Hello,

We run a parts warehouse where goods stand in racks on legs, and people now push those racks about by hand. We want a driverless cart that drives under a rack, lifts it, carries it to the packing line and sets it down. We would take 200 carts a year.

A full rack weighs 500 kg. Its underside is 265 mm above the floor, its legs leave 780 mm clear between them, and it rests on two cross beams 760 mm apart. Nothing may stick out beyond its 1,200 mm length. The load's centre can lie up to 80 mm off the middle, along and across, and up to 450 mm above the beams. The feet must come at least 20 mm off the floor, in no more than 8 seconds.

Loaded, the cart should travel at 1 m/s or more, stop within 10 mm of its mark and turn on the spot. Without a rack, it has to turn inside a 1.4 m circle, and to back out once it has set a rack down. We can't put wires or tape in the floor. It is dry indoor concrete with dips of up to 10 mm, and loose strapping calls for 20 mm of room under the cart.

A charge must last 8 hours. Our chargers are 48 V; carts should dock by themselves, or be plugged in by hand.

People walk in the same aisles, so the cart has to stop for them whichever way it moves, and it will be assessed to ISO 3691-4. If it dies, our staff must be able to lower the rack and push the cart away. The workshop hoist takes 180 kg, and the cart has to stay under that.

We are aiming at about 16,000 euros a cart. How and where things are made is up to you.

Regards,
Warehouse engineering

## Design

**What the rack leaves for the cart**

The rack's underside is at 265 mm. A deck at 240 mm leaves 25 mm for driving in. A 50 mm stroke takes it to 290 mm, so the feet rise 25 mm. A body 700 mm wide leaves 40 mm to each leg.

Cart and load weigh 660 kg, or 6,475 N. Everything has to fit into about 200 mm of height, so the parts stand side by side: electronics in front, drive motors in the middle, battery behind, and lifting gear around them.

**Turning on the spot**

Two separately driven wheels on the cart's middle line steer by their speeds. With the driven axle at one end, the far corner would sweep a radius of at least 0.9 m. From the middle, the bumper's corners sweep a circle of about 1.22 m.

Each wheel is 150 × 50 mm and sits on a 20:1 hub gearbox with a 400 W servo motor. At 3,000 rpm it runs at 150 rpm, or 1.18 m/s. Wheel torque is 1.27 × 20 × 0.9 = 22.9 N m, so the pair pushes with 610 N. Rolling takes about 130 N at 2 %, and 0.5 m/s² takes 330 N. The motor's 1.5 N m brake holds 400 N at each tread.

**Keeping both drive wheels on an uneven floor**

Six wheels on a stiff frame would leave a drive wheel hanging over a 10 mm dip. Sprung drive wheels fail for another reason: springs that give each wheel 1,450 N under load push up with 2,900 N, and the empty cart weighs only 1,570 N.

So the frame stands on three pivots without springs. Each side has a rocker with a drive wheel 150 mm behind its pivot and a castor 250 mm ahead of it. A cross beam at the tail carries two more castors. With the load in the middle, the drive wheels take a share that no dip changes: 6,475 × 380/530 × 250/400 = 2,900 N. Pegs in round windows end each swing at 3 degrees, which is 21 mm over a rocker's 400 mm.

The three points limit where the load may lie. With the load 80 mm back and 80 mm aside, the lighter drive wheel keeps about 740 N. A stop at 1.2 m/s² asks 660 × 1.2 / 2 = 396 N of it, a friction of 0.54. With the load 80 mm forward and 450 mm up, the centre of gravity moves 61 mm, and braking adds the effect of another 64 mm. That is 125 of the 150 mm to the front pivots.

With the load 80 mm aside as well, a pivot pin carries about 3.9 kN in that stop. The rocker's wheels bear on average 31 mm outboard of the pin's 24 mm pilot, so 3,900 N × 31 mm / 1,357 mm³ gives 89 MPa there. The pin is 16MnCr5, hardened and ground where the bushes run.

**Four screws and one motor**

A scissor with 400 mm arms that folds to 60 mm starts at 8.6 degrees, and needs 5.3 kN / tan 8.6° = 35 kN of push. Four motorised columns need four motors and drivers, and software to keep them level. The price aim decides for one 400 W motor that turns four catalogue 5 kN screw jacks through bevel boxes and shafts.

The ratio is 1.5 × 16 with a 4 mm lead. That gives 8.3 mm/s, or 6 seconds for the stroke. At 20 % efficiency the rated motor lifts 9.6 kN; load and platform need 5.3 kN. The Tr18 × 4 screw has a lead angle of 4.5 degrees, under the 5.9 degrees at which greased bronze still holds (friction 0.1), so it locks itself and the lift has no brake; creep from vibration is to be tested. With the load off centre both ways, one jack sees 1,226 × (1 + 80/172.5 + 80/215) = 2.25 kN from it.

Each jack carries an aluminium guide block with two 16 mm rods. The block is piloted on the jack's neck and its bores are cut in one set-up with its underside, so the rods run parallel to the screw even if the welded shelf is slightly out.

**A deck that weighs its load**

Coupled jacks don't feel a caught corner. A load cell therefore sits over each screw, and the lift stops at 600 kg in all or 3.5 kN on one jack. The deck lies on the cells and floats 1.5 mm round four pegs, so it can't force one guide against another.

A plain 12 mm plate would weigh about 60 kg. A 4 mm S355 plate on welded ribs weighs 20 kg before its ribs, which keeps the cart under the hoist's limit. If the rack's beams bow, it stands on four feet near the deck's edges. The 8 mm side ribs then see an estimated 170 MPa, still to be tested.

The deck nests 3 mm inside the covers. Its apron still laps them by 3 mm at the upper stop, so no gap opens.

**Seeing ahead and feeling behind**

Without tape or wires, the cart steers by a laser scanner, which also guards the way ahead. It looks out through a 30 mm slot round the nose. Its protective field reaches 5 m; braking from 1.18 m/s takes 0.58 m, and each 0.1 s of reaction 0.12 m.

A second scanner at the tail would cost more than a bumper. Backward speed is held to 0.2 m/s instead, where the cart stops in about 25 mm, within the bumper's 42 mm of foam. With a rack up, though, the rack's end leads the bumper by 600 − 550 = 50 mm and hits a person first. Before release, that and the unwatched flanks call for a second safety scanner after all, the two at opposite corners, where the deck's edge, covers and stop buttons must make way; what the rack's legs hide has to be worked out and tested. A safety controller brakes the motors first, then removes their torque on two channels.

**Frame and covers at 200 a year**

At this volume press tools and large castings don't pay. The frame is laser-cut plate and sawn square tube, welded. Load runs from the jacks through 8 mm shelves into the side plates, rails and bulkhead, and on to the pivots. Jack holes are drilled after welding, so that the jacks line up.

Covers and skirts are 1.5 mm DC01, cut, rolled at the corners and folded. Their screws go in from below through 8 mm holes, which take up 1.5 mm of weld error. The wheel cores are sand cast iron, since a simple pattern suits 400 a year, with a moulded polyurethane tread. Jacks, gearboxes, motors, castors, battery and controls are bought.

**Power and cables**

The battery holds 48 V × 40 Ah = 1,920 Wh, which allows 240 W on average for 8 hours. Copper plates at the tail meet the dock, and a socket takes the hand charger. The harness runs mostly in two side ducts and a cross duct. Nothing is wired to the deck; the load cells' leads hang in loops that follow the stroke.

**Building and repairing it**

The frame is welded and coated first. Then come rockers and end beam, electronics tray, jacks and shafts, switchgear, controls, ducts and harness, slot and crossheads, battery, deck, and covers last.

For service, the deck is raised, four pegs come out from the sides and the hoist lifts it off. Its two grip cups, 16 mm deep, are no wider than their openings, so fingers can't hook under the plate, and the 35 kg deck could drop. It therefore hangs from four loose M8 eye bolts that come with the cart; they screw into bosses welded under the plate, and come out again afterwards. The cups only steady it. Lifting it off bares the battery, drivers and four eye bolts for the hoist. On a dead cart, a key switch frees the wheel brakes from a back-up pack, and a 4 mm hexagon key at the tail turns the lift.

**Check against the brief**

- Payload 500 kg: drive and lift are sized for it; the deck is to be tested.
- Fit under the rack: met, 240 mm high and 700 mm wide.
- Length: met, 1,050 mm with the bumper.
- Feet off the floor: met on level floor, 25 mm before deck and treads give under load, in a 6-second stroke; less remains while a wheel stands in a dip. A drive wheel 10 mm down leaves 25 − 10 × 250/400 = 18.75 mm at its pivot, and less at the rack's foot on that corner, a miss; the stroke must grow before release, by an amount still to be worked out and checked against the 8 seconds, the little room under the guide rods and the 3.5 mm that the apron keeps over the stop buttons' cups at the lower stop.
- Speed: met, 1.18 m/s.
- Stop within 10 mm: to be tested.
- Turning circle without a rack: met, about 1.22 m of 1.4 m.
- Turning on the spot with a rack: the wheels give 610 N × 0.27 m = 165 N m; the castors' drag is to be tested.
- Backing out from under a rack: met, at 0.2 m/s.
- No wires or tape in the floor: met, the cart steers by laser.
- Dips of 10 mm: met, the rockers follow 21 mm and the end beam 24 mm.
- Room underneath: met on level floor, 23.5 mm at the lowest place, the castors' forks. Missed in a dip: with its wheel 10 mm down, a fork clears the floor beside it by 13.5 mm; the low parts must rise.
- Load off centre: to be tested for grip. In a backward stop the lighter drive wheel keeps only about 565 N, which asks a friction of 0.70; it may slip and add a few millimetres, so the backward ramp must be gentler and its stop worked out anew.
- 8 hours: to be tested. Electronics take about 74 W and rolling loaded 130 N × 1.18 m/s = 153 W, so with losses nonstop driving passes 240 W; the buyer's duty must be asked, and the battery sized to it.
- 48 V charging: a socket is there for hand charging, but the buyer must say whether the chargers suit LiFePO4 and the socket's 25 A; docking by itself is to be tested.
- Stopping for people: forward, and backward without a rack, to be tested. Backward with a rack: missed, as its end leads the bumper. Turning on the spot: missed, as nothing senses along the flanks. The cart may turn only at marked places, with lamps and buzzer on, which replaces no scanner.
- ISO 3691-4: to be assessed. The scanner looks out 188 to 218 mm up and may miss the standard's lying test body, 200 mm thick; scanner and slot must come lower. The deck's front edge closes on the scanner slot as it comes down, so the lift has torque only while the scanner's near field is clear.
- Dead cart: lowering met, though 50 mm takes 200 turns by hand; the force to push it, with its motors turning along, is to be measured.
- Mass: met, 160 kg of 180 kg.
- Price: not costed, which must be done before release. The single lift motor, catalogue jacks and tool-free sheet parts serve it; the second scanner adds to it.

One trade-off remains: with every cover screw underneath, work on covers and wheels means hoisting the cart onto stands.

The model doesn't yet show the changes needed before release: it still has the 50 mm stroke, low forks, a high slot and only one scanner.

design.py (build123d, millimetres) builds the pieces and their assembly, and ends with product, the parts list, where each made piece names the folder of its shop programs. Its other words: bodies: what moves as one, the first standing still; joins: how the copies of a body hold; joints: a tree, each at 0 in the pose drawn; stops: copies that meet at the end of a range; couples: gears, screws, belts and cables; rolls: how it runs on the floor; cables: drawn only; order: each copy with the way it comes from, and how far; show: about six seconds of the product at work; along: threaded on before the wire is fixed; slings: cloth or cord fast to two bodies; carries: the load of its use; yearly: how many are made in a year; spec: the ratings, loads, sizes and flows of such a product; drives: what moves each axis; tools: tool points with their payload. Part 1 of 4:

FILE: design.py
"""Lifting platform transport AGV, 500 kg. The nose points to -y; the origin lies on the floor between the drive wheels."""

import functools
import math

from build123d import *


# Body
LENGTH, WIDTH, CORNER = 1000, 700, 70
FACET, SWEEP = 150, 10  # half width of each end's middle facet; angle by which the outer facets fall back
Z_SKIRT, Z_BAND, Z_SLOT, Z_BROW, Z_TOP = 30, 103, 188, 218, 240
SLOT_END = -260
SKIN, SEAM, BAND_SEAM, LIFT_GAP = 1.5, 0.75, 0.6, 3  # cover sheet; half an upright seam; seam above the skirts; gap between platform and covers
NOTCH_W, NOTCH_Z = 80, 130
PANE_W, PANE_H, PANE_BAR, PANE_T = 96, 19, 6, 2
WELL_W, WELL_BACK, Z_WELL = 320, -412, 160  # the sunk floor round the scanner
GRIP_L, GRIP_W, GRIP_R, GRIP_DEPTH, GRIP_T = 190, 55, 6, 16, 1.5
GRIP_YS = (-327, 427)
SCANNER_W, SCANNER_H, SCANNER_Y, Z_SCANNER = 78, 50, -460, 131
TAIL_WINDOW, Z_WINDOW, CHEEK_X, HAND_NOTCH = (226, 62), 144, 115, 9
CLIP_T, CLIP_W, CLIP_FOOT, CLIP_LEG, CLIP_HOLE = 2, 30, 26, 24, 16.5
COVER_CLIP_Y, SKIRT_CLIP_YS, COVER_CLIP_S, SKIRT_CLIP_S, PANEL_CLIP_X = 180, (106, 225), 25, 62, 78
SKIRT_FLANGE, SKIRT_SCREW, SILL_W, SILL_END, KEY_WAY = 50, (90, 460), 30, -390, 15  # the skirts' flanges, with ways for the screws
COVER_HOLE = 8  # lets each cover float 1.5 on the welded frame
STAY_T, STAY_FOOT, TAIL_STAY_X, LEDGE_S = 2, 24, 138, 125
WALL_LEG_X, WALL_LEG_W, WALL_FOOT = 270, 28, 26  # legs of the slot's back wall

# Frame
Z_BELLY, BELLY_T, Z_SHELF, SHELF_T, END_T = 32, 3, 105, 8, 5
SIDE_X, SIDE_T, SIDE_FRONT, SIDE_REAR = 218, 8, -275, 300
TUBE, TUBE_WALL, RAIL_X, RAIL_FROM, RAIL_TO = 30, 2.5, 140, 75, 468
BULKHEAD_Y = 353
SHELF_IN, SHELF_OUT, SHELF_NEAR, SHELF_FRONT, SHELF_REAR = 122, 342, 90, -298, 328
BRIDGE_X, BRIDGE_YS = 185, (-120, -46)
TIE_HOLE, TIE_XS, TIE_Y = 8, (170, 248, 305), -262
END_IN, END_GAP, END_COLUMN_Y, HUB_NOTCH = 415, 8, 450, (50, 10)
OUTRIGGER_X, OUTRIGGER_Y, OUTRIGGER_W = 345, 80, 18
COLUMN_YS = (-END_COLUMN_Y, -265, -150, END_COLUMN_Y)
MOTOR_WINDOW, HUMP, BELLY_WAIST = (80, 136), (88, 64, 188), 90
EYE_BOLT_X, EYE_BOLT_Y = 195, 148  # beside the side plates; with the deck off, the cart is hoisted by them for work on wheels and covers
EYE_BOLT_D, EYE_BOLT_L, EYE_BOLT_COLLAR, EYE_BOLT_RING = 8, 13, (20, 6), (36, 20)  # DIN 580

# Running gear
WHEEL_D, WHEEL_W, TRACK, TREAD_T = 150, 50, 540, 8
RIM_BORE, WEB_AT, WEB_T, WHEEL_PILOT, WHEEL_PCD = 120, 8, 8, 32, 44
PIVOT_Y, Z_PIVOT, SWING = -150, 70, 3
ARM_GAP, ARM_T, EYE_D = 10, 12, 66
BOSS_D, BOSS_IN, BOSS_OUT, BOSS_FLANGE, BOSS_FLATS, BOSS_PITCH, HUB_D, HUB_L = 36, 30, 6, 78, 48, (54, 28), 44, 45
PIN_D, PIN_PILOT, PIN_PILOT_L, PIN_THREAD, PIN_COLLAR, PIN_AF, END_PLAY = 30, 24, 19, 16, 42, 30, 0.2
PIVOT_BUSH_D, PIVOT_BUSH_L, PIVOT_BUSH_FLANGE, PIVOT_BUSH_T = 34, 16, 42, 2
PEG_D, PEG_IN, ROCKER_PEG, BEAM_PEG = 18, 12, 100, 80
CASTOR_X, CASTOR_YS, CASTOR_H, CASTOR_D, CASTOR_TRAIL, CASTOR_BOLTS = 230, (-400, 380), 100, 75, 25, 60
PAD, PAD_T = 90, 10
SERVO, SERVO_SPIGOT, SERVO_PCD, SERVO_SHAFT = 60, 50, 70, 14  # standard 60 mm servo flange
STATOR_L, BRAKE_L, ENCODER_L = 80, 32, 24
GEARBOX_SPIGOT, GEARBOX_FLANGE, GEARBOX_PCD, GEARBOX_BACK, DRIVE_RATIO = 64, 90, 78, 42, 20
MOTOR_TORQUE, MOTOR_RPM = 1.27, 3000

# Lift
STROKE, OVERRUN = 50, 2  # both stops lie beyond the working stroke
JACK_X, JACK_Y = 172.5, 215
JACK_IN, JACK_OUT, JACK_HALF, JACK_H, JACK_AXIS, CENTRES, JACK_RATIO = 49, 31, 33, 64, 32, 25, 16  # catalogue screw jack of 5 kN
JACK_NECK, JACK_FOOT, JACK_BOLTS = (34, 15), (29, 6), [(x, y) for x in (-39, 21) for y in (-26, 26)]  # its spigots: diameter, height
SCREW_D, LEAD, SCREW_SPIGOT, SCREW_PILOT, COLLAR_D, COLLAR_H = 18, 4, 14, 3.5, 22, 8  # DIN 103 Tr18 x 4
SHAFT_D, WORM_END, WORM_D, WORM_CUT, NUT_D, NUT_W = 12, 68, 15, 30, 38, 20
HEAD_D, HEAD_T, HEAD_HUB, HEAD_PCD, HEAD_PIN, HEAD_PIN_L = 50, 10, 30, 38, 5, 45
CUBE, CUBE_ROOM, CUBE_BOLTS, CUBE_SHAFT, GEARHEAD_NECK, GEARHEAD_RATIO = 64, 40, 50, 57, 30, 1.5
COUPLING_D, COUPLING_L, COUPLING_SLIDE, SHAFT_GAP = 25, 30, 16, 2
OLDHAM_DISC, OLDHAM_GAP = 6, 8  # the shafts end 1 short of the sliding disc
KEY, KEYSEAT, KEY_L, KEY_DEPTH, KEY_AT = 4, 3.98, 10, 2.5, 7  # DIN 6885
HAND_END, HAND_HEX, HAND_HEX_DEPTH, HAND_PILOT = 495, 4, 6, (4.1, 9)  # socket for an ISO 2936 key; its drilled hole
HAND_BRACKET_X, HAND_BRACKET_Y, HAND_BRACKET_W, HAND_FOOT, HAND_BUSH_D = 143, 486, 36, 45, 14
HAND_BOLTS_AT, HAND_BOLTS = (134, 461), 22  # beside the shaft
GUIDE_W, GUIDE_BASE, GUIDE_H, GUIDE_XS, ROD_D, ROD_SEAT, ROD_PLACES = 66, 9, 34, (32, 68), 16, 4, [(50, -18), (50, 18)]
GUIDE_BUSH_D, GUIDE_BUSH_L, GUIDE_BUSH_FLANGE, GUIDE_BUSH_T = 22, 16, 28, 3
CROSSHEAD_W, CROSSHEAD_T, CROSSHEAD_IN = 60, 15, 30
CROSSHEAD_GAP, STEP_X, STEP_DEPTH = 3, 32, 3  # under the top plate; the step that makes room for the deck's pad
CELL_D, CELL_H, CELL_BUTTON, CELL_LEAD = 20, 9, (6, 2), 4  # button load cell of 5 kN; its lead's height
LEAD_WAY, LEAD_WAY_DEPTH, LEAD_HOLE_X, LEAD_HOLE, LEAD_DROP = 6, 9, 80, 14, 22  # groove for the cell's lead, and the hole that its plug passes
DECK_PAD, DECK_PAD_T, DECK_PLAY = (50, 60), 5, 1.5  # the deck lies on a load cell over each screw, and floats round its four pegs
TOP_T, APRON_T, APRON_LAP = 4, 3, 3  # at the upper stop the apron still laps the covers, and the front rib the slot's wall
RIB_T, RIB_H, RIB_LAP, LONG_RIB_T, LONG_RIB_X = 4, 26, 9, 8, 110
SIDE_RIB_H, SIDE_RIB_END, RIB_ROOT = 32, 400, 4
BROW_RIB_Y, CROSS_RIB_YS = -390, (-176, 176, 258, 380)
HOIST_X, HOIST_Y, HOIST_BOSS, HOIST_DRILL, HOIST_THREAD = 220, 300, (20, 16), 13, 10  # bosses under the top plate; loose eye bolts in them carry the deck on the hoist

# Electrics
BATTERY, BATTERY_Y, STRAP_X, STRAP_W, STRAP_BOLTS, BRACKET_T, TRAY_LIP = (240, 270, 163), 181, 36, 25, 300, 2, 22
STRAP_PAD_T, STRAP_GAP = 5, 3.5  # foam, squeezed by 30 %
POCKET, SOCKET, SOCKET_AT, DATA_AT = (50, 70, 30), (16, 14), (92, 115), (92, 82)  # at the battery's upper rear corners
PACK_PLUG_D, PACK_PLUG_H, PLUG_TAIL, Z_PLUG_TAIL = 24, 26, (14, 26), 17
TRAY, TRAY_Y, TRAY_T, DAMPER_H, DAMPER_STUD, DAMPER_GRID = (236, 270), -270, 3, 15, 10, (210, 244)
COMPUTER, COMPUTER_AT, COMPUTER_BOLTS = (150, 96, 42), (0, 82), (164, 60)
BOARD, BOARD_AT, BOARD_T, BOARD_BOLTS, STANDOFF_H = (150, 100), (-22, -62), 1.6, (140, 90), 8
BOARD_PLUGS = {"supply": (-54, 40), "computer": (-37, 40), "drives": (-20, 40), "rear sensor": (-4, 40), "lift down": (10, 40), "lift up": (24, 40), "lamps": (38, 40), "buzzer": (50, 40),
               "charger": (62, 25), "dock": (66, -4), "rear right cell": (26, -28), "front right cell": (39, -28), "front left cell": (52, -28), "rear left cell": (65, -28),
               "right sensor": (-48, -40), "middle sensor": (-20, -40), "left sensor": (8, -40), "safety": (46, -40)}
SAFETY, SAFETY_AT, DIN_L, DIN_BOLTS = (45, 99, 114.5), (86, -62), 60, 48
DRIVER, DRIVER_X, DRIVER_Y, DRIVER_BOLTS = (110, 75, 34), 283, 132, (102, 30)
CONTACTOR_PLACES, CONTACTOR_BOLTS, PRECHARGE_AT, DOCK_FUSE_AT = [(-160, 304), (205, 304)], 54, (205, 267), (-160, 267)  # charging, main
BLOCK_AT, BLOCK_BOLTS, FUSE_AT, FUSE_BOLTS, PACK_AT, PACK_BOLTS = (274, 276), 88, (-236, 312), 64, (-296, 205), 68
SENSOR, SENSOR_Y, SENSOR_BOLTS = (40, 24, 20), 458, 28
CONTACTS_Y, CONTACTS_BOLTS, CONTACTS_FACE, Z_CONTACTS, PLATE_X = 462, 90, (120, 32), 78, 30
PANEL_Y, PANEL_W, PANEL_H, PANEL_FOOT, PANEL_HOOD, PANEL_SCREW_AT, Z_CONTROLS = 455, 240, 65, 24, 42, (105, 441), 150
CONTROL_XS = {"release": -95, "start": -60, "isolator": -17.5, "buzzer": 25, "main": 60, "socket": 95}
STOP_S, LAMP_S, STOP_HEAD, STOP_RISE = 100, 45, 40, 39  # along the tail's outer facets
STOP_CUP, STOP_SUNK, Z_STOP = (70, 58), 30, 146  # the heads stand 9 proud, 16 behind the crushed bumper's face
BUMPER_DEPTH, BUMPER_H, BUMPER_RAIL, BUMPER_GAP, Z_BUMPER = 50, 24, 6, 2, 46
BUMPER_END, BUMPER_TAPER, BUMPER_R = (336, 458), 20, 8  # it wraps the rear corners, and tapers there so that it stays within the cart's width
BUMPER_BOLTS, BUMPER_LEAD_X, BUMPER_LEAD_D = 220, -80, 8
ANTENNA_D, ANTENNA_H, ANTENNA_STUD, NOSE_ANTENNA, TAIL_ANTENNA_X = 30, 15, 12, (-95, -472), -133
PANEL_HOLE, CONTROL_D = 22.3, 22  # IEC 60947 panel hole
SCANNER_BOLTS, SCANNER_FEET = (56, 40), (110, 30)
SWITCH_X, SWITCH_Y, SWITCH_D, Z_TOE, TOE_H = -270, 261, 12, 135, 12
FLAG_T, FLAG_BOLT_XS, FLAG_TAP = 3, (82, 98), 10
DUCT_X, DUCT_Y, DUCT_W, DUCT_L, DUCT_BOLTS, DUCT_LIP, DUCT_T, POST_H = 317, 62, 34, 502, 486, 20, 1.5, 50
CROSS_DUCT_Y, CROSS_DUCT_LIP, CROSS_DUCT_EAR, TIE_SLOT, TIE_PITCH = 332, 8, 22, (6, 3), 80
STRAP_WAY = (110, 11)  # cut out of the cross duct: the straps and a key on their screws pass it
GUARD_L, GUARD_W, GUARD_LIP, GUARD_FLANGE, GUARD_BOLTS, Z_GUARD, Z_GUARD_BOLTS = 84, 80, 30, 22, 60, 161, 175

# Fits and small sizes
BREAK, LEAD_IN, SLIP, LOCATE = 0.5, 1, 0.04, 0.02  # chamfers; play of a running or slip fit and of a pilot, taken off the shaft
EDGE_BREAK = 0.4  # ground at 45 degrees on the cut edges that a hand meets, before welding and coating
PLATE_PLAY, ROD_PLAY = 0.2, 0.06  # of what goes through a cut hole; of a rod in its bushes
PIN_TIP, PIN_RELIEF, PIN_NECK, PIN_COLLAR_T, PIN_HEAD_T = -36, 3, 13, 4, 10
ROD_TAP, CROSSHEAD_TAP = 17, 21  # depths of the drill
COUNTERBORE = {6: (11, 7)}  # DIN 974: diameter, depth

CLEAR = {3: 3.4, 4: 4.5, 5: 5.5, 6: 6.6, 8: 9, 10: 11}  # ISO 273 medium
PITCH = {3: 0.5, 4: 0.7, 5: 0.8, 6: 1, 8: 1.25, 10: 1.5, 12: 1.75, 16: 2}
CAP_HEAD = {3: (5.5, 2.5), 4: (7, 3), 5: (8.5, 4), 6: (10, 5), 8: (13, 6), 10: (16, 8)}  # ISO 4762: head, key
CLINCH = {3: (4.2, 6.3, 1.5), 4: (5.4, 7.9, 2), 5: (6.4, 8.7, 2)}  # self-clinching nuts: hole, body, height
LOCK_NUT = {4: (7, 3.2, 5), 8: (13, 6.8, 9.2)}  # ISO 10511: flats, thread, height
BUTTON_HEAD = {4: (7.6, 2.2, 2.5), 5: (9.5, 2.75, 3), 6: (10.5, 3.3, 4)}  # ISO 7380: head, height, key
BUTTON_FLANGE = {5: (11.8, 1)}  # ISO 7380-2: diameter, thickness
SUNK_HEAD = {6: (13.44, 4)}  # ISO 10642: head, key

# Worked out
Z_FLOOR, Z_DECK, Z_END = Z_BELLY + BELLY_T, Z_SHELF + SHELF_T, Z_SHELF + END_T
Z_AXLE, Z_SHAFT, Z_UNDER = WHEEL_D / 2, Z_DECK + JACK_AXIS, Z_TOP - TOP_T
Z_CROSSHEAD, Z_PAD = Z_UNDER - CROSSHEAD_GAP - CROSSHEAD_T, CASTOR_H + PAD_T
STEP_T, CELL_SEAT = CROSSHEAD_T - STEP_DEPTH, CROSSHEAD_T + CROSSHEAD_GAP - DECK_PAD_T - CELL_H
Z_COVER, Z_WALL, Z_SKIRT_TOP = Z_TOP - LIFT_GAP, Z_BROW - OVERRUN - LIFT_GAP, Z_BAND - BAND_SEAM
Z_APRON, Z_FRONT_RIB = (top - STROKE - OVERRUN - APRON_LAP for top in (Z_COVER, Z_WALL))
Z_DECK_PEG = Z_CROSSHEAD + CROSSHEAD_T / 2
Z_HEAD, Z_GUIDE = Z_DECK + JACK_H + JACK_NECK[1] + OVERRUN, Z_DECK + JACK_H
Z_SWITCHES = (Z_TOE - TOE_H / 2, Z_TOE + STROKE + TOE_H / 2)
Z_TRAY = Z_FLOOR + DAMPER_H + TRAY_T
Z_BATTERY, Z_POCKET = Z_FLOOR + BRACKET_T, BATTERY[2] - POCKET[2]
Z_DUCT = Z_DECK + POST_H
ARM_X, LINE_X = SIDE_X + ARM_GAP, JACK_X - CENTRES
CROSS_Y = -JACK_Y + WORM_END + OLDHAM_GAP + CUBE_SHAFT
LINE_SHAFT_L = JACK_Y - WORM_END - CROSS_Y - CUBE_SHAFT - 2 * SHAFT_GAP
HAND_SHAFT_Y = JACK_Y + WORM_END + SHAFT_GAP
HAND_SHAFT_L = HAND_END - HAND_SHAFT_Y
APRON_IN = SKIN + LIFT_GAP
APRON_X, APRON_FRONT = WIDTH / 2 - APRON_IN - APRON_T, SLOT_END + APRON_IN
RIB_X, FRONT_RIB_Y = APRON_X - LONG_RIB_T, APRON_FRONT + RIB_T / 2
CROSSHEAD_OUT, DECK_HOLE = RIB_X - DECK_PLAY - JACK_X, CAP_HEAD[8][0] + 2 * DECK_PLAY
PEG_OUT = ARM_GAP + ARM_T
Z_ROD = Z_GUIDE - GUIDE_BUSH_T - STROKE - OVERRUN
ROD_L = Z_CROSSHEAD + ROD_SEAT - Z_ROD
PIN_JOURNAL = HUB_L + 2 * PIVOT_BUSH_T + END_PLAY
BOSS_FLOOR = BOSS_OUT - PIN_PILOT_L - 1
HEAD_H, SCREW_L = Z_CROSSHEAD - Z_HEAD, Z_HEAD - Z_DECK + JACK_FOOT[1] + STROKE + OVERRUN  # the screw's length down to its stop collar
Z_HEAD_PIN = HEAD_H - HEAD_T / 2
PANE_XS = (-PANE_W - PANE_BAR, 0, PANE_W + PANE_BAR)
SIDES = (-1, 1)
CORNERS = [(sx, sy) for sx in SIDES for sy in SIDES]  # -x front, -x rear, +x front, +x rear
UP, DOWN = (Align.CENTER, Align.CENTER, Align.MIN), (Align.CENTER, Align.CENTER, Align.MAX)


def grid(centre, pitch):
    """Four points round a centre, or two if one pitch is 0."""
    return sorted({(centre[0] + i * pitch[0] / 2, centre[1] + j * pitch[1] / 2) for i, j in CORNERS})


def ring(pcd, count, start=0, centre=(0, 0)):
    turns = [math.radians(start + 360 * k / count) for k in range(count)]
    return [(centre[0] + pcd / 2 * math.cos(a), centre[1] + pcd / 2 * math.sin(a)) for a in turns]


def both(points):
    """Half an outline and its mirror image about x = 0."""
    return [*points, *[(-p[0], *p[1:]) for p in reversed(points)]]


def crease(inset=0):
    """Where the nose's middle facet ends, on the +x side."""
    return Vector(FACET - inset * math.tan(math.radians(SWEEP / 2)), inset - LENGTH / 2)


def on_facet(s, inset=0):
    """The point s along the nose's outer facet."""
    return crease() + Vector(s, inset).rotate(Axis.Z, SWEEP)


def corner(inset=0, side=None):
    """Where the outer facet and the side would meet; the side may have an inset of its own."""
    start, x = crease(inset), WIDTH / 2 - (side or inset)
    return Vector(x, start.Y + (x - start.X) * math.tan(math.radians(SWEEP)))


def xy(point, sx=1, sy=1):
    return sx * point.X, sy * point.Y


def plan(inset, nose):
    """The cart's outline from above, set in by so much at the sides and the tail, and at the nose."""
    half = [xy(crease(nose)), xy(corner(nose, inset)), xy(corner(inset), 1, -1), xy(crease(inset), 1, -1)]
    with BuildSketch() as outline:
        Polygon(*both(half), align=None)
        fillet([v for v in outline.vertices() if abs(v.X) > WIDTH / 4], CORNER - inset)
    return outline.sketch


def folded(t, *corners, plane=Plane.XY):
    """The section of a bent sheet, t thick to the left of the line through the corners. A third number is that bend's inside radius, else t."""
    points, faces = [Vector(c[:2]) for c in corners], []
    ways = [(b - a).normalized() for a, b in zip(points, points[1:])]
    lefts = [w.rotate(Axis.Z, 90) for w in ways]
    for depth in (0, t):
        edges, last = [], points[0] + lefts[0] * depth
        for k in range(1, len(points) - 1):
            turn = math.degrees(math.atan2(ways[k - 1].cross(ways[k]).Z, ways[k - 1].dot(ways[k])))
            radius = (corners[k][2] if len(corners[k]) > 2 else t) + t * (turn > 0)
            begin = points[k] - ways[k - 1] * radius * math.tan(math.radians(abs(turn) / 2))
            centre = begin + lefts[k - 1] * math.copysign(radius, turn)
            arc = [centre + (begin + lefts[k - 1] * depth - centre).rotate(Axis.Z, turn * f) for f in (0, 0.5, 1)]
            edges += [Edge.make_line(last, arc[0]), Edge.make_three_point_arc(*arc)]
            last = arc[2]
        faces.append(edges + [Edge.make_line(last, points[-1] + lefts[-1] * depth)])
    ends = [Edge.make_line(points[k], points[k] + lefts[k] * t) for k in (0, -1)]
    return plane * Face(Wire(faces[0] + faces[1] + ends))


def turned(*points):
    """Half the section of a round piece, from (diameter, z) pairs."""
    with BuildSketch(Plane.XZ) as section:
        with BuildLine():
            Polyline(*[(d / 2, z) for d, z in points], close=True)
        make_face()
    return section.sketch


def rims(part, *circles):
    """The round edges about z with these (diameter, z)."""
    round_edges = [e for e in part.edges().filter_by(GeomType.CIRCLE) if math.hypot(e.arc_center.X, e.arc_center.Y) < 0.01]
    return [e for e in round_edges if any(abs(2 * e.radius - d) < 0.005 and abs(e.arc_center.Z - z) < 0.005 for d, z in circles)]


def pierce(points, d):
    """Round holes in the sketch at hand."""
    with Locations(*points):
        Circle(d / 2, mode=Mode.SUBTRACT)


def tapped(taps):
    """Threaded holes, at their major diameter, in the sketch at hand."""
    for d, points in taps.items():
        pierce(points, d)


def clinched(nuts):
    """Holes for self-clinching nuts in the sketch at hand."""
    for d, points in nuts.items():
        pierce(points, CLINCH[d][0])


def peg_window(arm):
    """The window in which a stop peg lets an arm swing."""
    return round(PEG_D + 2 * arm * math.sin(math.radians(SWING)), 1)


def clip_at(point, outward, leg_up):
    """A clip on a cover's inner face, its foot under the shelves."""
    return Pos(*point, Z_SHELF - CLIP_T * leg_up) * Rot(0, 0, outward) * Rot(0 if leg_up else 180, 0, 0)


def side_clip(sx, y, leg_up):
    return clip_at((sx * (WIDTH / 2 - SKIN), y), 90 - 90 * sx, leg_up)


def facet_clip(sx, sy, s, leg_up):
    return clip_at(xy(on_facet(s, SKIN), sx, -sy), sy * (90 - sx * SWEEP), leg_up)


def tail_facet(sx, s, z):
    """Where a control sits on one of the tail's outer facets, z pointing outward and y up."""
    return Pos(*xy(on_facet(s), sx, -1), z) * Rot(0, 0, 180 - sx * SWEEP) * Rot(90, 0, 0)


# Where the clips and the screws in the frame lie
COVER_CLIPS = [c for sx, sy in CORNERS for c in (side_clip(sx, sy * COVER_CLIP_Y, True), facet_clip(sx, sy, COVER_CLIP_S, True))]
SKIRT_CLIPS = [c for sx, sy in CORNERS for c in (*[side_clip(sx, sy * y, False) for y in SKIRT_CLIP_YS], facet_clip(sx, sy, SKIRT_CLIP_S, False))]
PANEL_CLIPS = [clip_at((sx * PANEL_CLIP_X, sy * (LENGTH / 2 - SKIN)), 90 * sy, True) for sy in SIDES for sx in SIDES]
LEDGE_CLIPS = [Pos(0, 0, Z_SLOT - SKIN - Z_SHELF) * facet_clip(sx, -1, LEDGE_S, False) for sx in SIDES]  # under the slot's floor
CLIP_SCREWS = [xy((clip * Pos(-CLIP_HOLE, 0)).position) for clip in COVER_CLIPS + SKIRT_CLIPS + PANEL_CLIPS]
JACK_SCREWS = [(sx * (JACK_X + x), sy * JACK_Y + y) for sx, sy in CORNERS for x, y in JACK_BOLTS]
CUBE_SCREWS = [p for x in (0, -LINE_X, LINE_X) for p in grid((x, CROSS_Y), (CUBE_BOLTS, CUBE_BOLTS))]
DRIVER_SCREWS = [p for sx, sy in CORNERS for p in grid((sx * DRIVER_X, sy * DRIVER_Y), DRIVER_BOLTS)]
WALL_SCREWS = [(sx * WALL_LEG_X, SLOT_END + WALL_FOOT - 9) for sx in SIDES]
STRAP_SCREWS = grid((0, BATTERY_Y), (2 * STRAP_X, STRAP_BOLTS))
SWITCHGEAR_SCREWS = [*[p for at in (*CONTACTOR_PLACES, PRECHARGE_AT, DOCK_FUSE_AT) for p in grid(at, (CONTACTOR_BOLTS, 0))],
                     *grid(BLOCK_AT, (0, BLOCK_BOLTS)), *grid(FUSE_AT, (FUSE_BOLTS, 0)), *grid(PACK_AT, (PACK_BOLTS, 0))]
DUCT_POSTS = grid((0, DUCT_Y), (2 * DUCT_X, DUCT_BOLTS))
HAND_SCREWS = grid(HAND_BOLTS_AT, (0, HAND_BOLTS))
SWITCH_SCREWS = grid((SWITCH_X, SWITCH_Y + 16), (14, 0))
SENSOR_PLACES = [*[(x, -SENSOR_Y) for x in PANE_XS], (PANE_XS[2], SENSOR_Y)]
SENSOR_SCREWS = [p for x, y in SENSOR_PLACES for p in grid((x, y + math.copysign(3, y)), (SENSOR_BOLTS, 0))]
BRACKET_SCREWS = grid((0, SCANNER_Y), SCANNER_FEET)
WELL_POSTS = [(sx * RAIL_X, -END_COLUMN_Y) for sx in SIDES]
PANEL_SCREWS = [(k * PANEL_SCREW_AT[0], PANEL_SCREW_AT[1]) for k in (-1, 0, 1)]
CONTACTS_SCREWS = grid((0, CONTACTS_Y), (CONTACTS_BOLTS, 0))
SKIRT_SCREWS = [(sx * SKIRT_SCREW[0], sy * SKIRT_SCREW[1]) for sy in SIDES for sx in SIDES]
SILL_SCREWS = [(sx * (WIDTH / 2 - SKIN - CLIP_HOLE), sy * OUTRIGGER_Y) for sx, sy in CORNERS]
HEAD_BOLTS, WHEEL_BOLTS, BOSS_BOLTS = ring(HEAD_PCD, 4, 45), ring(WHEEL_PCD, 6), grid((0, 0), BOSS_PITCH)
GEARBOX_HOLES = ring(GEARBOX_PCD, 6, 0, (0, Z_AXLE))
DAMPERS = grid((0, TRAY_Y), DAMPER_GRID)
EYE_BOLTS = grid((0, 0), (2 * EYE_BOLT_X, 2 * EYE_BOLT_Y))
HOIST_POINTS = grid((0, 0), (2 * HOIST_X, 2 * HOIST_Y))
SHELF_TAPS = {4: DRIVER_SCREWS + SWITCH_SCREWS, 6: JACK_SCREWS + CUBE_SCREWS, EYE_BOLT_D: EYE_BOLTS,
              5: [p for p in CLIP_SCREWS if abs(p[1]) < END_IN] + DUCT_POSTS + WALL_SCREWS + SWITCHGEAR_SCREWS}
FRONT_SHELF_TAPS = {d: [p for p in points if p[1] < 0] for d, points in SHELF_TAPS.items()}
REAR_SHELF_TAPS = {sx: {d: [p for p in points if p[1] > 0 and p[0] * sx > 0] for d, points in SHELF_TAPS.items()} for sx in SIDES}
NOSE_TAPS = {5: [p for p in CLIP_SCREWS if p[1] < -END_IN] + BRACKET_SCREWS + WELL_POSTS}
TAIL_TAPS = {5: [p for p in CLIP_SCREWS if p[1] > END_IN] + PANEL_SCREWS + HAND_SCREWS}
SIDE_TAPS = {5: grid((0, Z_GUARD_BOLTS), (GUARD_BOLTS, 0)), 6: grid((PIVOT_Y, Z_PIVOT), BOSS_PITCH)}
BULKHEAD_TAPS = {6: grid((0, Z_PIVOT), BOSS_PITCH)}
BELLY_NUTS = {5: SKIRT_SCREWS + SILL_SCREWS + STRAP_SCREWS}
SIDE_PEG, BULKHEAD_PEGS = (PIVOT_Y - ROCKER_PEG, Z_PIVOT), [(sx * BEAM_PEG, Z_PIVOT) for sx in SIDES]
TRAY_NUTS = {3: grid(BOARD_AT, BOARD_BOLTS), 4: grid(COMPUTER_AT, COMPUTER_BOLTS) + grid(SAFETY_AT, (DIN_BOLTS, 0))}


# ---------------------------------------------------------------- Frame

def make_belly_plate():
    narrow, end = RAIL_X + TUBE / 2 + 3, RAIL_TO + 2
    with BuildPart() as plate:
        with BuildSketch() as outline:
            Polygon(*both([(narrow, -end), (narrow, SIDE_FRONT), (SIDE_X, SIDE_FRONT), (SIDE_X, SIDE_REAR), (narrow, SIDE_REAR), (narrow, end)]), align=None)
            fillet([v for v in outline.vertices() if abs(v.Y) > end - 1], 3)
            fillet([v for v in outline.vertices() if abs(v.X) < SIDE_X - 1 and abs(v.Y) < END_IN], 40)
            with GridLocations(0, 2 * OUTRIGGER_Y, 1, 2):  # struts behind the skirts
                RectangleRounded(2 * OUTRIGGER_X, OUTRIGGER_W, 4)
            with GridLocations(2 * SIDE_X, 0, 2, 1):  # the drive motors swing down into these
                RectangleRounded(2 * SIDE_X - BELLY_WAIST, MOTOR_WINDOW[0], 10, mode=Mode.SUBTRACT)
            with GridLocations(28, 0, 2, 1):  # air for the encoders
                SlotOverall(50, 10, rotation=90, mode=Mode.SUBTRACT)
            with Locations((0, TRAY_Y)), GridLocations(28, 110, 6, 2):  # air for the electronics
                SlotOverall(70, 10, rotation=90, mode=Mode.SUBTRACT)
            clinched(BELLY_NUTS)
            pierce(DAMPERS, CLEAR[4])
        extrude(amount=BELLY_T)
    return plate.part


def make_side_plate():
    (foot, crown, top), (gap, lintel) = HUMP, MOTOR_WINDOW
    with BuildPart() as plate:
        with BuildSketch() as outline:
            Polygon((SIDE_FRONT, Z_FLOOR), (-gap / 2, Z_FLOOR), (-gap / 2, lintel), (gap / 2, lintel), (gap / 2, Z_FLOOR), (SIDE_REAR, Z_FLOOR), (SIDE_REAR, Z_SHELF),
                    (foot, Z_SHELF), (crown, top), (-crown, top), (-foot, Z_SHELF), (SIDE_FRONT, Z_SHELF), align=None)
            fillet([v for v in outline.vertices() if v.Y > Z_SHELF + 1], 10)
            with Locations((JACK_Y - 20, Z_PIVOT)):
                SlotOverall(140, 32, mode=Mode.SUBTRACT)
            pierce([(PIVOT_Y, Z_PIVOT)], BOSS_D + PLATE_PLAY)
            pierce([SIDE_PEG], PEG_D + PLATE_PLAY)
            tapped(SIDE_TAPS)
        extrude(amount=SIDE_T)
    return plate.part


def make_bulkhead():
    inner, outer = RAIL_X - TUBE / 2, RAIL_X + TUBE / 2
    with BuildPart() as plate:
        with BuildSketch():
            Polygon(*both([(inner, Z_FLOOR), (inner, Z_FLOOR + TUBE), (outer, Z_FLOOR + TUBE), (outer, Z_DECK)]), align=None)
            pierce([(0, Z_PIVOT)], BOSS_D + PLATE_PLAY)
            pierce(BULKHEAD_PEGS, PEG_D + PLATE_PLAY)
            tapped(BULKHEAD_TAPS)
        extrude(amount=SIDE_T)
    return plate.part


def shelf_openings(corners):
    """They locate the jacks by their lower spigots; a rear jack is slid to the end of its slot, into its coupling."""
    pierce([(sx * JACK_X, sy * JACK_Y) for sx, sy in corners], JACK_FOOT[0] + 2 * PLATE_PLAY)
    for x in [sx * JACK_X for sx, sy in corners if sy > 0]:
        with Locations((x, JACK_Y + COUPLING_SLIDE / 2)):
            SlotCenterToCenter(COUPLING_SLIDE, JACK_FOOT[0] + 2 * PLATE_PLAY, rotation=90, mode=Mode.SUBTRACT)


def make_front_shelf():
    with BuildPart() as shelf:
        with BuildSketch() as outline:
            Polygon(*both([(SHELF_IN, BRIDGE_YS[0]), (SHELF_IN, SHELF_FRONT), (SHELF_OUT, SHELF_FRONT), (SHELF_OUT, -SHELF_NEAR),
                           (BRIDGE_X + 15, -SHELF_NEAR), (BRIDGE_X, BRIDGE_YS[1])]), align=None)
            fillet(outline.vertices(), 4)
            shelf_openings([(-1, -1), (1, -1)])
            pierce(both([(x, TIE_Y) for x in TIE_XS]), TIE_HOLE)  # the harness is tied along the front edge
            tapped(FRONT_SHELF_TAPS)
        extrude(amount=SHELF_T)
    return shelf.part


def rear_shelf(sx):
    with BuildPart() as shelf:
        with BuildSketch():
            with Locations((sx * (SHELF_IN + SHELF_OUT) / 2, (SHELF_NEAR + SHELF_REAR) / 2)):
                RectangleRounded(SHELF_OUT - SHELF_IN, SHELF_REAR - SHELF_NEAR, 4)
            shelf_openings([(sx, 1)])
            tapped(REAR_SHELF_TAPS[sx])
        extrude(amount=SHELF_T)
    return shelf.part


def make_left_shelf():
    return rear_shelf(1)


def make_right_shelf():
    return rear_shelf(-1)


def end_plate(sy, taps):
    ear, neck, ear_in = on_facet(SKIRT_CLIP_S + 20, END_GAP), RAIL_X + TUBE / 2 + 3, END_COLUMN_Y + 8
    with BuildPart() as plate:
        with BuildSketch() as outline:
            half = [xy(crease(END_GAP)), xy(ear), (ear.X, -ear_in), (neck, -ear_in), (neck, -END_IN)]
            Polygon(*[(-sy * x, -sy * y) for x, y in both(half)], align=None)
            fillet(outline.vertices(), 4)
            pierce([p for p in SENSOR_SCREWS if p[1] * sy > 0], CLEAR[3])
            if sy > 0:
                pierce(CONTACTS_SCREWS, CLEAR[5])
                with Locations((0, END_IN)):  # lets the end beam's hub by
                    RectangleRounded(HUB_NOTCH[0], 2 * HUB_NOTCH[1], 4, mode=Mode.SUBTRACT)
            tapped(taps)
        extrude(amount=END_T)
    return plate.part


def make_nose_plate():
    return end_plate(-1, NOSE_TAPS)


def make_tail_plate():
    return end_plate(1, TAIL_TAPS)


def square_tube(length):
    with BuildPart() as tube:
        with BuildSketch():
            RectangleRounded(TUBE, TUBE, TUBE_WALL + 1.5)
            RectangleRounded(TUBE - 2 * TUBE_WALL, TUBE - 2 * TUBE_WALL, 1.5, mode=Mode.SUBTRACT)
        extrude(amount=length)
    return tube.part


def make_lower_rail():
    return square_tube(RAIL_TO - RAIL_FROM)


def make_upper_rail():
    return square_tube(BULKHEAD_Y - SIDE_T - RAIL_FROM)


def make_cross_tube():
    return square_tube(2 * (SIDE_X - SIDE_T))


def make_short_column():
    return square_tube(Z_SHELF - Z_FLOOR - TUBE)


def make_tall_column():
    return square_tube(Z_SHELF - Z_FLOOR)


def make_pivot_boss():
    """Finished on its own, and bolted to the welded frame by its flange."""
    with BuildPart() as boss:
        revolve(turned((PIN_THREAD, -BOSS_IN), (BOSS_D, -BOSS_IN), (BOSS_D, 0), (BOSS_FLANGE, 0), (BOSS_FLANGE, BOSS_OUT), (PIN_PILOT, BOSS_OUT), (PIN_PILOT, BOSS_FLOOR),
                       (PIN_THREAD, BOSS_FLOOR)), Axis.Z)
        chamfer(rims(boss, (BOSS_D, -BOSS_IN), (PIN_PILOT, BOSS_OUT)), BREAK)
        Box(2 * BOSS_FLANGE, BOSS_FLATS, 4 * BOSS_IN, mode=Mode.INTERSECT)
        with Locations(*[(x, y, BOSS_OUT) for x, y in BOSS_BOLTS]):
            CounterSinkHole(CLEAR[6] / 2, SUNK_HEAD[6][0] / 2, counter_sink_angle=90)
    return boss.part


def pan(t, x, y, high):
    """A sheet folded up on four sides to 2 x by 2 y outside, open at the corners."""
    with BuildPart() as box:
        extrude(folded(t, (-y, high), (-y, 0), (y, 0), (y, high), plane=Plane.YZ), x - 2 * t, both=True)
        extrude(folded(t, (-x, high), (-x, 0), (x, 0), (x, high), plane=Plane.XZ), y - 2 * t, both=True)
    return box.part


def make_battery_tray():
    with BuildPart() as tray:
        add(pan(BRACKET_T, *[size / 2 + 0.5 + BRACKET_T for size in BATTERY[:2]], TRAY_LIP))
        with BuildSketch():  # plug welds
            with GridLocations(150, 180, 2, 2):
                Circle(8)
        extrude(amount=BRACKET_T, mode=Mode.SUBTRACT)
    return tray.part


# ---------------------------------------------------------------- Running gear

def make_rocker_plate():
    low, high, heel = Z_PIVOT - 25, Z_PIVOT + 25, CASTOR_YS[0] + PAD / 2
    with BuildPart() as plate:
        with BuildSketch() as outline:
            Polygon((0, low), (0, high), (SHELF_FRONT - 10, high), (SHELF_FRONT - 36, Z_PAD + 40), (heel, Z_PAD + 40), (heel - PAD + 5, Z_PAD + 12),
                    (heel - PAD + 5, Z_PAD), (heel, Z_PAD), (heel, CASTOR_H), (heel + 45, low), align=None)
            with Locations((0, Z_AXLE)):
                Circle(GEARBOX_FLANGE / 2 + 5)
            with Locations((PIVOT_Y, Z_PIVOT)):
                Circle(EYE_D / 2)
            fillet([v for v in outline.vertices() if v.X < -20 and not CASTOR_H - 1 < v.Y < Z_PAD + 1], 10)
            pierce([(0, Z_AXLE)], GEARBOX_SPIGOT)
            pierce(GEARBOX_HOLES, CLEAR[6])
            pierce([(PIVOT_Y, Z_PIVOT)], HUB_D + PLATE_PLAY)
            pierce([SIDE_PEG], peg_window(ROCKER_PEG))
        extrude(amount=ARM_T)
    return plate.part


def make_beam_plate():
    low, top, heel, toe = Z_PIVOT - 28, Z_PAD + 16, CASTOR_X - PAD / 2, CASTOR_X + PAD / 2 - 5
    with BuildPart() as plate:
        with BuildSketch() as outline:
            Polygon(*both([(BEAM_PEG + 22, low), (BEAM_PEG + 38, Z_PIVOT + 10), (heel, CASTOR_H), (heel, Z_PAD), (toe, Z_PAD), (toe, top)]), align=None)
            with Locations((0, Z_PIVOT)):
                Circle(EYE_D / 2)
            fillet([v for v in outline.vertices() if not CASTOR_H - 1 < v.Y < Z_PAD + 1], 10)
            pierce([(0, Z_PIVOT)], HUB_D + PLATE_PLAY)
            pierce(BULKHEAD_PEGS, peg_window(BEAM_PEG))
        extrude(amount=ARM_T)
    return plate.part


def make_pivot_hub():
    with BuildPart() as hub:
        Cylinder(HUB_D / 2, HUB_L, align=UP)
        Hole(PIVOT_BUSH_D / 2)
        chamfer(rims(hub, (PIVOT_BUSH_D, 0), (PIVOT_BUSH_D, HUB_L)), PIVOT_BUSH_T)  # clears the bend of the bush's flange
        chamfer(rims(hub, (HUB_D, 0), (HUB_D, HUB_L)), BREAK)
    return hub.part


def make_castor_pad():
    with BuildPart() as pad:
        with BuildSketch():
            RectangleRounded(PAD, PAD, 8)
            pierce(grid((0, 0), (CASTOR_BOLTS, CASTOR_BOLTS)), CLEAR[8])
        extrude(amount=PAD_T)
    return pad.part


def make_pivot_pin():
    """A shoulder pin; its shoulder, at z = 0, seats on the boss."""
    journal, pilot, tip, collar, neck = PIN_D - SLIP, PIN_PILOT - LOCATE, PIN_TIP, PIN_JOURNAL + PIN_COLLAR_T, PIN_NECK
    with BuildPart() as pin:
        revolve(turned((0, tip), (PIN_THREAD, tip), (PIN_THREAD, -PIN_PILOT_L - PIN_RELIEF), (neck, -PIN_PILOT_L - PIN_RELIEF), (neck, -PIN_PILOT_L), (pilot, -PIN_PILOT_L), (pilot, 0),
                       (journal, 0), (journal, PIN_JOURNAL), (PIN_COLLAR, PIN_JOURNAL), (PIN_COLLAR, collar), (0, collar)), Axis.Z)
        chamfer(rims(pin, (PIN_THREAD, tip)), 0.75 * PITCH[PIN_THREAD])
        chamfer(rims(pin, (pilot, -PIN_PILOT_L), (journal, 0)), BREAK)
        with BuildSketch(Plane.XY.offset(collar)):
            RegularPolygon(PIN_AF / 2, 6, major_radius=False)
        extrude(amount=PIN_HEAD_T)
    return pin.part


def make_stop_peg():
    """Goes through a frame plate, whose outer face is at z = 0."""
    with BuildPart() as peg:
        revolve(turned((0, -PEG_IN), (PEG_D, -PEG_IN), (PEG_D, PEG_OUT), (0, PEG_OUT)), Axis.Z)
        chamfer(peg.edges().filter_by(GeomType.CIRCLE), BREAK)
    return peg.part


def make_wheel_core():
    half, outside = WHEEL_W / 2, WHEEL_D - 2 * TREAD_T
    with BuildPart() as core:
        revolve(turned((RIM_BORE, -half), (outside, -half), (outside, half), (RIM_BORE, half), (RIM_BORE, WEB_AT + WEB_T), (WHEEL_PILOT, WEB_AT + WEB_T),
                       (WHEEL_PILOT, WEB_AT), (RIM_BORE, WEB_AT)), Axis.Z)
        chamfer(rims(core, (RIM_BORE, -half), (RIM_BORE, half), (WHEEL_PILOT, WEB_AT)), LEAD_IN)
        with Locations(*WHEEL_BOLTS):
            Hole(CLEAR[6] / 2)
    return core.part


def make_wheel_tread():
    half, inside, shoulder = WHEEL_W / 2, WHEEL_D - 2 * TREAD_T, WHEEL_D - 0.8  # the crown gives the draft
    with BuildPart() as tread:
        revolve(turned((inside, -half), (shoulder, -half), (WHEEL_D, 0), (shoulder, half), (inside, half)), Axis.Z)
        fillet(rims(tread, (shoulder, -half), (shoulder, half)), 3)
    return tread.part


# ---------------------------------------------------------------- Lift shafts and guides

def keyseat(z):
    """A DIN 6885 keyseat, P9, toward +x in the shaft at hand."""
    with BuildSketch(Plane((SHAFT_D / 2 - KEY_DEPTH, 0, z), (0, 0, 1), (1, 0, 0))) as seat:
        SlotOverall(KEY_L, KEYSEAT)
    return seat.sketch


def make_screw_head():
    """Its hub lands on the jack's neck: the lower stop, in line with the screw."""
    with BuildPart() as head:
        revolve(turned((SCREW_SPIGOT, 0), (HEAD_HUB, 0), (HEAD_HUB, HEAD_H - HEAD_T), (HEAD_D, HEAD_H - HEAD_T), (HEAD_D, HEAD_H), (SCREW_SPIGOT, HEAD_H)), Axis.Z)
        chamfer(rims(head, (SCREW_SPIGOT, 0), (HEAD_HUB, 0), (HEAD_D, HEAD_H)), BREAK)
        with Locations(*HEAD_BOLTS):
            Hole(3)
        with Locations(Location((0, 0, Z_HEAD_PIN), (90, 0, 0))):
            Hole(HEAD_PIN / 2)
    return head.part


def make_line_shaft():
    with BuildPart() as shaft:
        Cylinder(SHAFT_D / 2, LINE_SHAFT_L, align=UP)
        chamfer(shaft.edges().filter_by(GeomType.CIRCLE), BREAK)
        for z in (KEY_AT, LINE_SHAFT_L - KEY_AT):
            extrude(keyseat(z), KEY, mode=Mode.SUBTRACT)
    return shaft.part


def make_hand_shaft():
    """Brings the rear left worm out to the tail, where a key or a cordless driver works the lift without power: 4 turns a millimetre."""
    with BuildPart() as shaft:
        Cylinder(SHAFT_D / 2, HAND_SHAFT_L, align=UP)
        chamfer(shaft.edges().filter_by(GeomType.CIRCLE), BREAK)
        extrude(keyseat(KEY_AT), KEY, mode=Mode.SUBTRACT)
        with Locations((0, 0, HAND_SHAFT_L)):
            Hole(HAND_PILOT[0] / 2, HAND_PILOT[1])
        with BuildSketch(Plane.XY.offset(HAND_SHAFT_L)):
            RegularPolygon(HAND_HEX / 2, 6, major_radius=False)
        extrude(amount=-HAND_HEX_DEPTH, mode=Mode.SUBTRACT)
    return shaft.part


def make_guide_block():
    """Sits on a jack, piloted on its neck; underside and bores are cut in one set-up, so the rods run parallel to the screw however the shelf lies."""
    step, end = GUIDE_XS
    with BuildPart() as block:
        with BuildSketch(Plane.XZ):
            Polygon((-JACK_IN, 0), (end, 0), (end, GUIDE_H), (step, GUIDE_H), (step, GUIDE_BASE), (-JACK_IN, GUIDE_BASE), align=None)
        extrude(amount=GUIDE_W / 2, both=True)
        with Locations(Rot(180, 0, 0)):
            CounterSinkHole(JACK_NECK[0] / 2, JACK_NECK[0] / 2 + BREAK, counter_sink_angle=90)
        with Locations(*[place for x, y in ROD_PLACES for place in (Pos(x, y, GUIDE_H), Pos(x, y, 0) * Rot(180, 0, 0))]):
            CounterSinkHole(GUIDE_BUSH_D / 2, GUIDE_BUSH_D / 2 + BREAK, GUIDE_H / 2, 90)
        with Locations(*JACK_BOLTS):
            Hole(CLEAR[6] / 2)
    return block.part


def make_guide_rod():
    with BuildPart() as rod:
        Cylinder((ROD_D - ROD_PLAY) / 2, ROD_L, align=UP)
        chamfer(rod.edges().filter_by(GeomType.CIRCLE), LEAD_IN)
        with Locations((0, 0, ROD_L)):
            Hole(3, ROD_TAP)
    return rod.part


def make_crosshead():
    """The lift screw's end pilots it at its origin, under the load cell's seat; its far end takes the peg that keeps the deck."""
    with BuildPart() as bar:
        with Locations(((CROSSHEAD_OUT - CROSSHEAD_IN) / 2, 0)):
            Box(CROSSHEAD_OUT + CROSSHEAD_IN, CROSSHEAD_W, CROSSHEAD_T, align=UP)
        with Locations((STEP_X, 0, STEP_T)):
            Box(CROSSHEAD_IN + STEP_X, CROSSHEAD_W, STEP_DEPTH, align=(Align.MAX, Align.CENTER, Align.MIN), mode=Mode.SUBTRACT)
        with Locations((0, 0, STEP_T)):
            CounterBoreHole(SCREW_SPIGOT / 2, CELL_D / 2, STEP_T - CELL_SEAT)
        chamfer(rims(bar, (CELL_D, STEP_T)), BREAK)
        with Locations((LEAD_HOLE_X / 2, 0, CROSSHEAD_T)):
            Box(LEAD_HOLE_X, LEAD_WAY, LEAD_WAY_DEPTH, align=DOWN, mode=Mode.SUBTRACT)
        with Locations((LEAD_HOLE_X, 0)):
            Hole(LEAD_HOLE / 2)
        with Locations(*[(x, y, STEP_T) for x, y in HEAD_BOLTS], *[(x, y, CROSSHEAD_T) for x, y in ROD_PLACES]):
            CounterBoreHole(CLEAR[6] / 2, COUNTERBORE[6][0] / 2, COUNTERBORE[6][1])
        with Locations(*[Location((x, y, 0), (180, 0, 0)) for x, y in ROD_PLACES]):
            Hole(ROD_D / 2, ROD_SEAT)
        with Locations(Location((CROSSHEAD_OUT, 0, CROSSHEAD_T / 2), (0, 90, 0))):
            Hole(4, CROSSHEAD_TAP)
        with Locations(*[Location((x, -CROSSHEAD_W / 2, CROSSHEAD_T / 2), (90, 0, 0)) for x in FLAG_BOLT_XS]):
            Hole(2, FLAG_TAP)
    return bar.part


def make_deck_pad():
    """Bears on a load cell's button, and spreads its force under the top plate."""
    with BuildPart() as pad:
        with BuildSketch():
            RectangleRounded(*DECK_PAD, 5)
        extrude(amount=DECK_PAD_T)
    return pad.part


def make_switch_flag():
    """Hangs on the crosshead; each switch sees an edge of its toe just before that end of the stroke."""
    inner, outer = FLAG_BOLT_XS[0] - 8, FLAG_BOLT_XS[1] + 22
    low, high = (Z_TOE + side * TOE_H / 2 - Z_CROSSHEAD for side in SIDES)
    with BuildPart() as flag:
        with BuildSketch() as outline:
            Polygon((inner, CROSSHEAD_T), (inner, 0), (outer - 10, 0), (outer - 10, high), (inner + 15, high), (inner + 15, low), (outer, low), (outer, CROSSHEAD_T), align=None)
            fillet(outline.vertices(), 2)
            pierce([(x, CROSSHEAD_T / 2) for x in FLAG_BOLT_XS], CLEAR[4])
        extrude(amount=FLAG_T)
    return flag.part

# ---------------------------------------------------------------- Platform

def make_top_plate():
    """It nests inside the covers, flush with its apron, so the gap round it keeps its width."""
    with BuildPart() as plate:
        extrude(plan(APRON_IN, 0), TOP_T)
        with BuildSketch():
            with Locations(*[(0, y) for y in GRIP_YS]):
                RectangleRounded(GRIP_L, GRIP_W, GRIP_R)
            with Locations(*HOIST_POINTS):
                Circle(CLEAR[EYE_BOLT_D] / 2)
        extrude(amount=TOP_T, mode=Mode.SUBTRACT)
    return plate.part


def make_fascia():
    half = [xy(crease()), (*xy(corner(0, APRON_IN)), CORNER - APRON_IN - APRON_T), (WIDTH / 2 - APRON_IN, APRON_FRONT)]
    with BuildPart() as fascia:
        extrude(folded(APRON_T, *both(half)[3:], *half), Z_UNDER - Z_BROW, (0, 0, 1))
    return fascia.part


def make_grip_cup():
    return pan(GRIP_T, GRIP_L / 2 + GRIP_T, GRIP_W / 2 + GRIP_T, GRIP_DEPTH - TOP_T + GRIP_T)


def make_hoist_boss():
    """Hangs under z = 0; its blind thread takes an eye bolt through the top plate."""
    with BuildPart() as boss:
        Cylinder(HOIST_BOSS[0] / 2, HOIST_BOSS[1], align=DOWN)
        Hole(EYE_BOLT_D / 2, HOIST_DRILL)
    return boss.part


def make_apron():
    """Edge beam of the platform."""
    half = [(WIDTH / 2 - APRON_IN, APRON_FRONT), (*xy(corner(APRON_IN), 1, -1), CORNER - APRON_IN - APRON_T), xy(crease(APRON_IN), 1, -1)]
    with BuildPart() as apron:
        extrude(folded(APRON_T, *both(half)), Z_UNDER - Z_APRON, (0, 0, 1))
        with BuildSketch(Plane.YZ):
            with Locations(*[(sy * JACK_Y, Z_DECK_PEG - Z_APRON) for sy in SIDES]):
                Circle(DECK_HOLE / 2)
        extrude(amount=WIDTH, both=True, mode=Mode.SUBTRACT)
    return apron.part


def cross_rib(high):
    """Between the side ribs, halved into the long ribs."""
    with BuildPart() as rib:
        with BuildSketch():
            Rectangle(2 * RIB_X, high, align=(Align.CENTER, Align.MAX))
            with Locations(*[(sx * LONG_RIB_X, -RIB_LAP) for sx in SIDES]):
                Rectangle(LONG_RIB_T + PLATE_PLAY, high, align=(Align.CENTER, Align.MAX), mode=Mode.SUBTRACT)
        extrude(amount=RIB_T)
    return rib.part


def make_cross_rib():
    return cross_rib(RIB_H)


def make_brow_rib():
    return cross_rib(Z_UNDER - Z_BROW)


def make_front_rib():
    """Slides behind the slot's wall and laps it through the whole stroke, from flank to flank."""
    with BuildPart() as rib:
        with BuildSketch():
            Rectangle(2 * (APRON_X + APRON_T), Z_UNDER - Z_FRONT_RIB, align=(Align.CENTER, Align.MAX))
            for x, width, high in ((LONG_RIB_X, LONG_RIB_T + PLATE_PLAY, RIB_H), (RIB_X + LONG_RIB_T / 2, LONG_RIB_T, SIDE_RIB_H), (APRON_X + APRON_T / 2, APRON_T, Z_UNDER - Z_APRON)):
                with GridLocations(2 * x, 0, 2, 1):
                    Rectangle(width, 2 * high, mode=Mode.SUBTRACT)
        extrude(amount=RIB_T)
    return rib.part


def stepped_rib(nose, tail, high):
    """The outline of a rib that is shallow over the slot, with a round root at its step."""
    brow = Z_BROW - Z_UNDER
    with BuildSketch() as outline:
        Polygon((nose, 0), (nose, brow), (APRON_FRONT, brow), (APRON_FRONT, -high), (tail, -high), (tail, 0), align=None)
        fillet(outline.vertices().sort_by_distance((APRON_FRONT, brow))[0], RIB_ROOT)
    return outline.sketch


def make_long_rib():
    with BuildPart() as rib:
        with BuildSketch():
            add(stepped_rib(APRON_T - LENGTH / 2, LENGTH / 2 - APRON_IN - APRON_T, RIB_H))
            with Locations(*[(y, 0) for y in (BROW_RIB_Y, *CROSS_RIB_YS)]):
                Rectangle(RIB_T + PLATE_PLAY, 2 * RIB_LAP, mode=Mode.SUBTRACT)
        extrude(amount=LONG_RIB_T)
    return rib.part


def make_side_rib():
    """Backs apron and fascia and carries the nose's overhang: 170 MPa under a four-footed rack of 500 kg.."""
    with BuildPart() as rib:
        with BuildSketch():
            add(stepped_rib(-SIDE_RIB_END, SIDE_RIB_END, SIDE_RIB_H))
            with GridLocations(2 * JACK_Y, 0, 2, 1):  # for the pegs
                SlotCenterToCenter(2 * (Z_UNDER - Z_DECK_PEG), DECK_HOLE, rotation=90, mode=Mode.SUBTRACT)
        extrude(amount=LONG_RIB_T)
    return rib.part


# ---------------------------------------------------------------- Covers

def make_left_cover():
    end, bend = on_facet(SEAM), CORNER - SKIN
    with BuildPart() as cover:
        extrude(folded(SKIN, xy(end), (*xy(corner()), bend), (*xy(corner(), 1, -1), bend), xy(end, 1, -1)), Z_COVER - Z_BAND, (0, 0, 1))
        with BuildSketch(Plane.YZ):  # the scanner's slot
            with Locations((SLOT_END, Z_SLOT - Z_BAND)):
                Rectangle(LENGTH, Z_TOP, align=(Align.MAX, Align.MIN))
        extrude(amount=WIDTH, mode=Mode.SUBTRACT)
        with Locations(tail_facet(1, LAMP_S, Z_CONTROLS - Z_BAND)):
            Hole(PANEL_HOLE / 2, SKIN)
        with BuildSketch(Plane(tail_facet(1, STOP_S, Z_STOP - Z_BAND))):
            RectangleRounded(*STOP_CUP, 3)
        extrude(amount=2 * SKIN, both=True, mode=Mode.SUBTRACT)
    return cover.part


def make_right_cover():
    with BuildPart() as cover:
        add(make_left_cover())
        mirror(about=Plane.YZ, mode=Mode.REPLACE)
    return cover.part


def make_stop_cup():
    """Welded behind a side cover's window."""
    with BuildPart() as cup:
        add(pan(SKIN, *[size / 2 + SKIN for size in STOP_CUP], STOP_SUNK))
        Hole(PANEL_HOLE / 2)
    return cup.part


def make_skirt_a():
    """Front left, and rear right when turned round."""
    sill, screw_x = Z_BELLY - SKIN - Z_SKIRT, WIDTH / 2 - SKIN - CLIP_HOLE
    with BuildPart() as skirt:
        extrude(folded(SKIN, xy(on_facet(SEAM)), (*xy(corner()), CORNER - SKIN), (WIDTH / 2, -SEAM)), Z_SKIRT_TOP - Z_SKIRT, (0, 0, 1))
        with Locations((WIDTH / 2, SILL_END - SKIN, 0)):
            Box(4 * SKIN, LENGTH, sill + 2 * SKIN, align=(Align.CENTER, Align.MIN, Align.MIN), mode=Mode.SUBTRACT)
        flange = folded(SKIN, (WIDTH / 2 - SILL_W, sill), (WIDTH / 2, sill), (WIDTH / 2, sill + 4 * SKIN), plane=Plane.XZ.offset(SEAM))
        extrude(flange, -SILL_END - SEAM, (0, -1, 0))
        with Locations(*[(screw_x, -y) for y in (COVER_CLIP_Y, *SKIRT_CLIP_YS)]):
            Hole(KEY_WAY / 2)
        with Locations((screw_x, -OUTRIGGER_Y)):
            Hole(COVER_HOLE / 2)
    return skirt.part


def make_skirt_b():
    with BuildPart() as skirt:
        add(make_skirt_a())
        mirror(about=Plane.YZ, mode=Mode.REPLACE)
    return skirt.part


def make_nose_panel():
    with BuildPart() as panel:
        with BuildSketch():
            Rectangle(2 * (FACET - SEAM), Z_SLOT - Z_BAND, align=(Align.CENTER, Align.MIN))
            with Locations((0, NOTCH_Z - Z_BAND)):
                Rectangle(NOTCH_W, Z_SLOT, align=(Align.CENTER, Align.MIN), mode=Mode.SUBTRACT)
        extrude(amount=SKIN)
    return panel.part


def make_tail_panel():
    """Its window opens on the controls, and its notch on the hand shaft.."""
    with BuildPart() as panel:
        with BuildSketch():
            Rectangle(2 * (FACET - SEAM), Z_COVER - Z_BAND, align=(Align.CENTER, Align.MIN))
            with Locations((0, Z_WINDOW - Z_BAND)):
                RectangleRounded(*TAIL_WINDOW, 8, mode=Mode.SUBTRACT)
            with Locations((0, CLIP_LEG / 2 + 1)), GridLocations(2 * PANEL_CLIP_X, 0, 2, 1):  # lugs for the clips
                RectangleRounded(CLIP_W + 4, CLIP_LEG + 2, 2)
            with Locations((LINE_X + HAND_NOTCH / 2, Z_SHAFT - Z_BAND)):
                SlotCenterToCenter(HAND_NOTCH, HAND_NOTCH, mode=Mode.SUBTRACT)
            pierce([(TAIL_ANTENNA_X, Z_CONTROLS - Z_BAND)], ANTENNA_STUD + 2 * PLATE_PLAY)
        extrude(amount=SKIN)
    return panel.part


def make_tail_cheek():
    """Stiffens the tail panel beside its window, and bears on the control panel.."""
    with BuildPart() as cheek:
        with BuildSketch() as outline:
            with Locations((LENGTH / 2 - SKIN, Z_WINDOW)):
                Rectangle(LENGTH / 2 - SKIN - PANEL_Y - 2 * SEAM, TAIL_WINDOW[1] - 2, align=(Align.MAX, Align.CENTER))
            fillet(outline.vertices().group_by(Axis.X)[0], 3)
        extrude(amount=STAY_T)
    return cheek.part


def make_skirt_stay():
    """Welded on edge behind a middle skirt."""
    back, tip = END_GAP - 2 * SEAM, Z_END - 1
    with BuildPart() as stay:
        with BuildSketch():
            Polygon((SKIN, Z_BELLY + 2), (SKIN + 2, Z_BELLY), (STAY_FOOT, Z_BELLY), (back, Z_BAND), (back, tip), (SKIN + 1, tip), (SKIN, Z_BAND - 1), align=None)
        extrude(amount=STAY_T)
    return stay.part


def end_skirt():
    """The section of a middle skirt: its face at y = 0, its flange under the belly plate."""
    return folded(SKIN, (0, Z_SKIRT_TOP), (0, Z_BELLY - SKIN), (SKIRT_FLANGE, Z_BELLY - SKIN), plane=Plane.YZ)
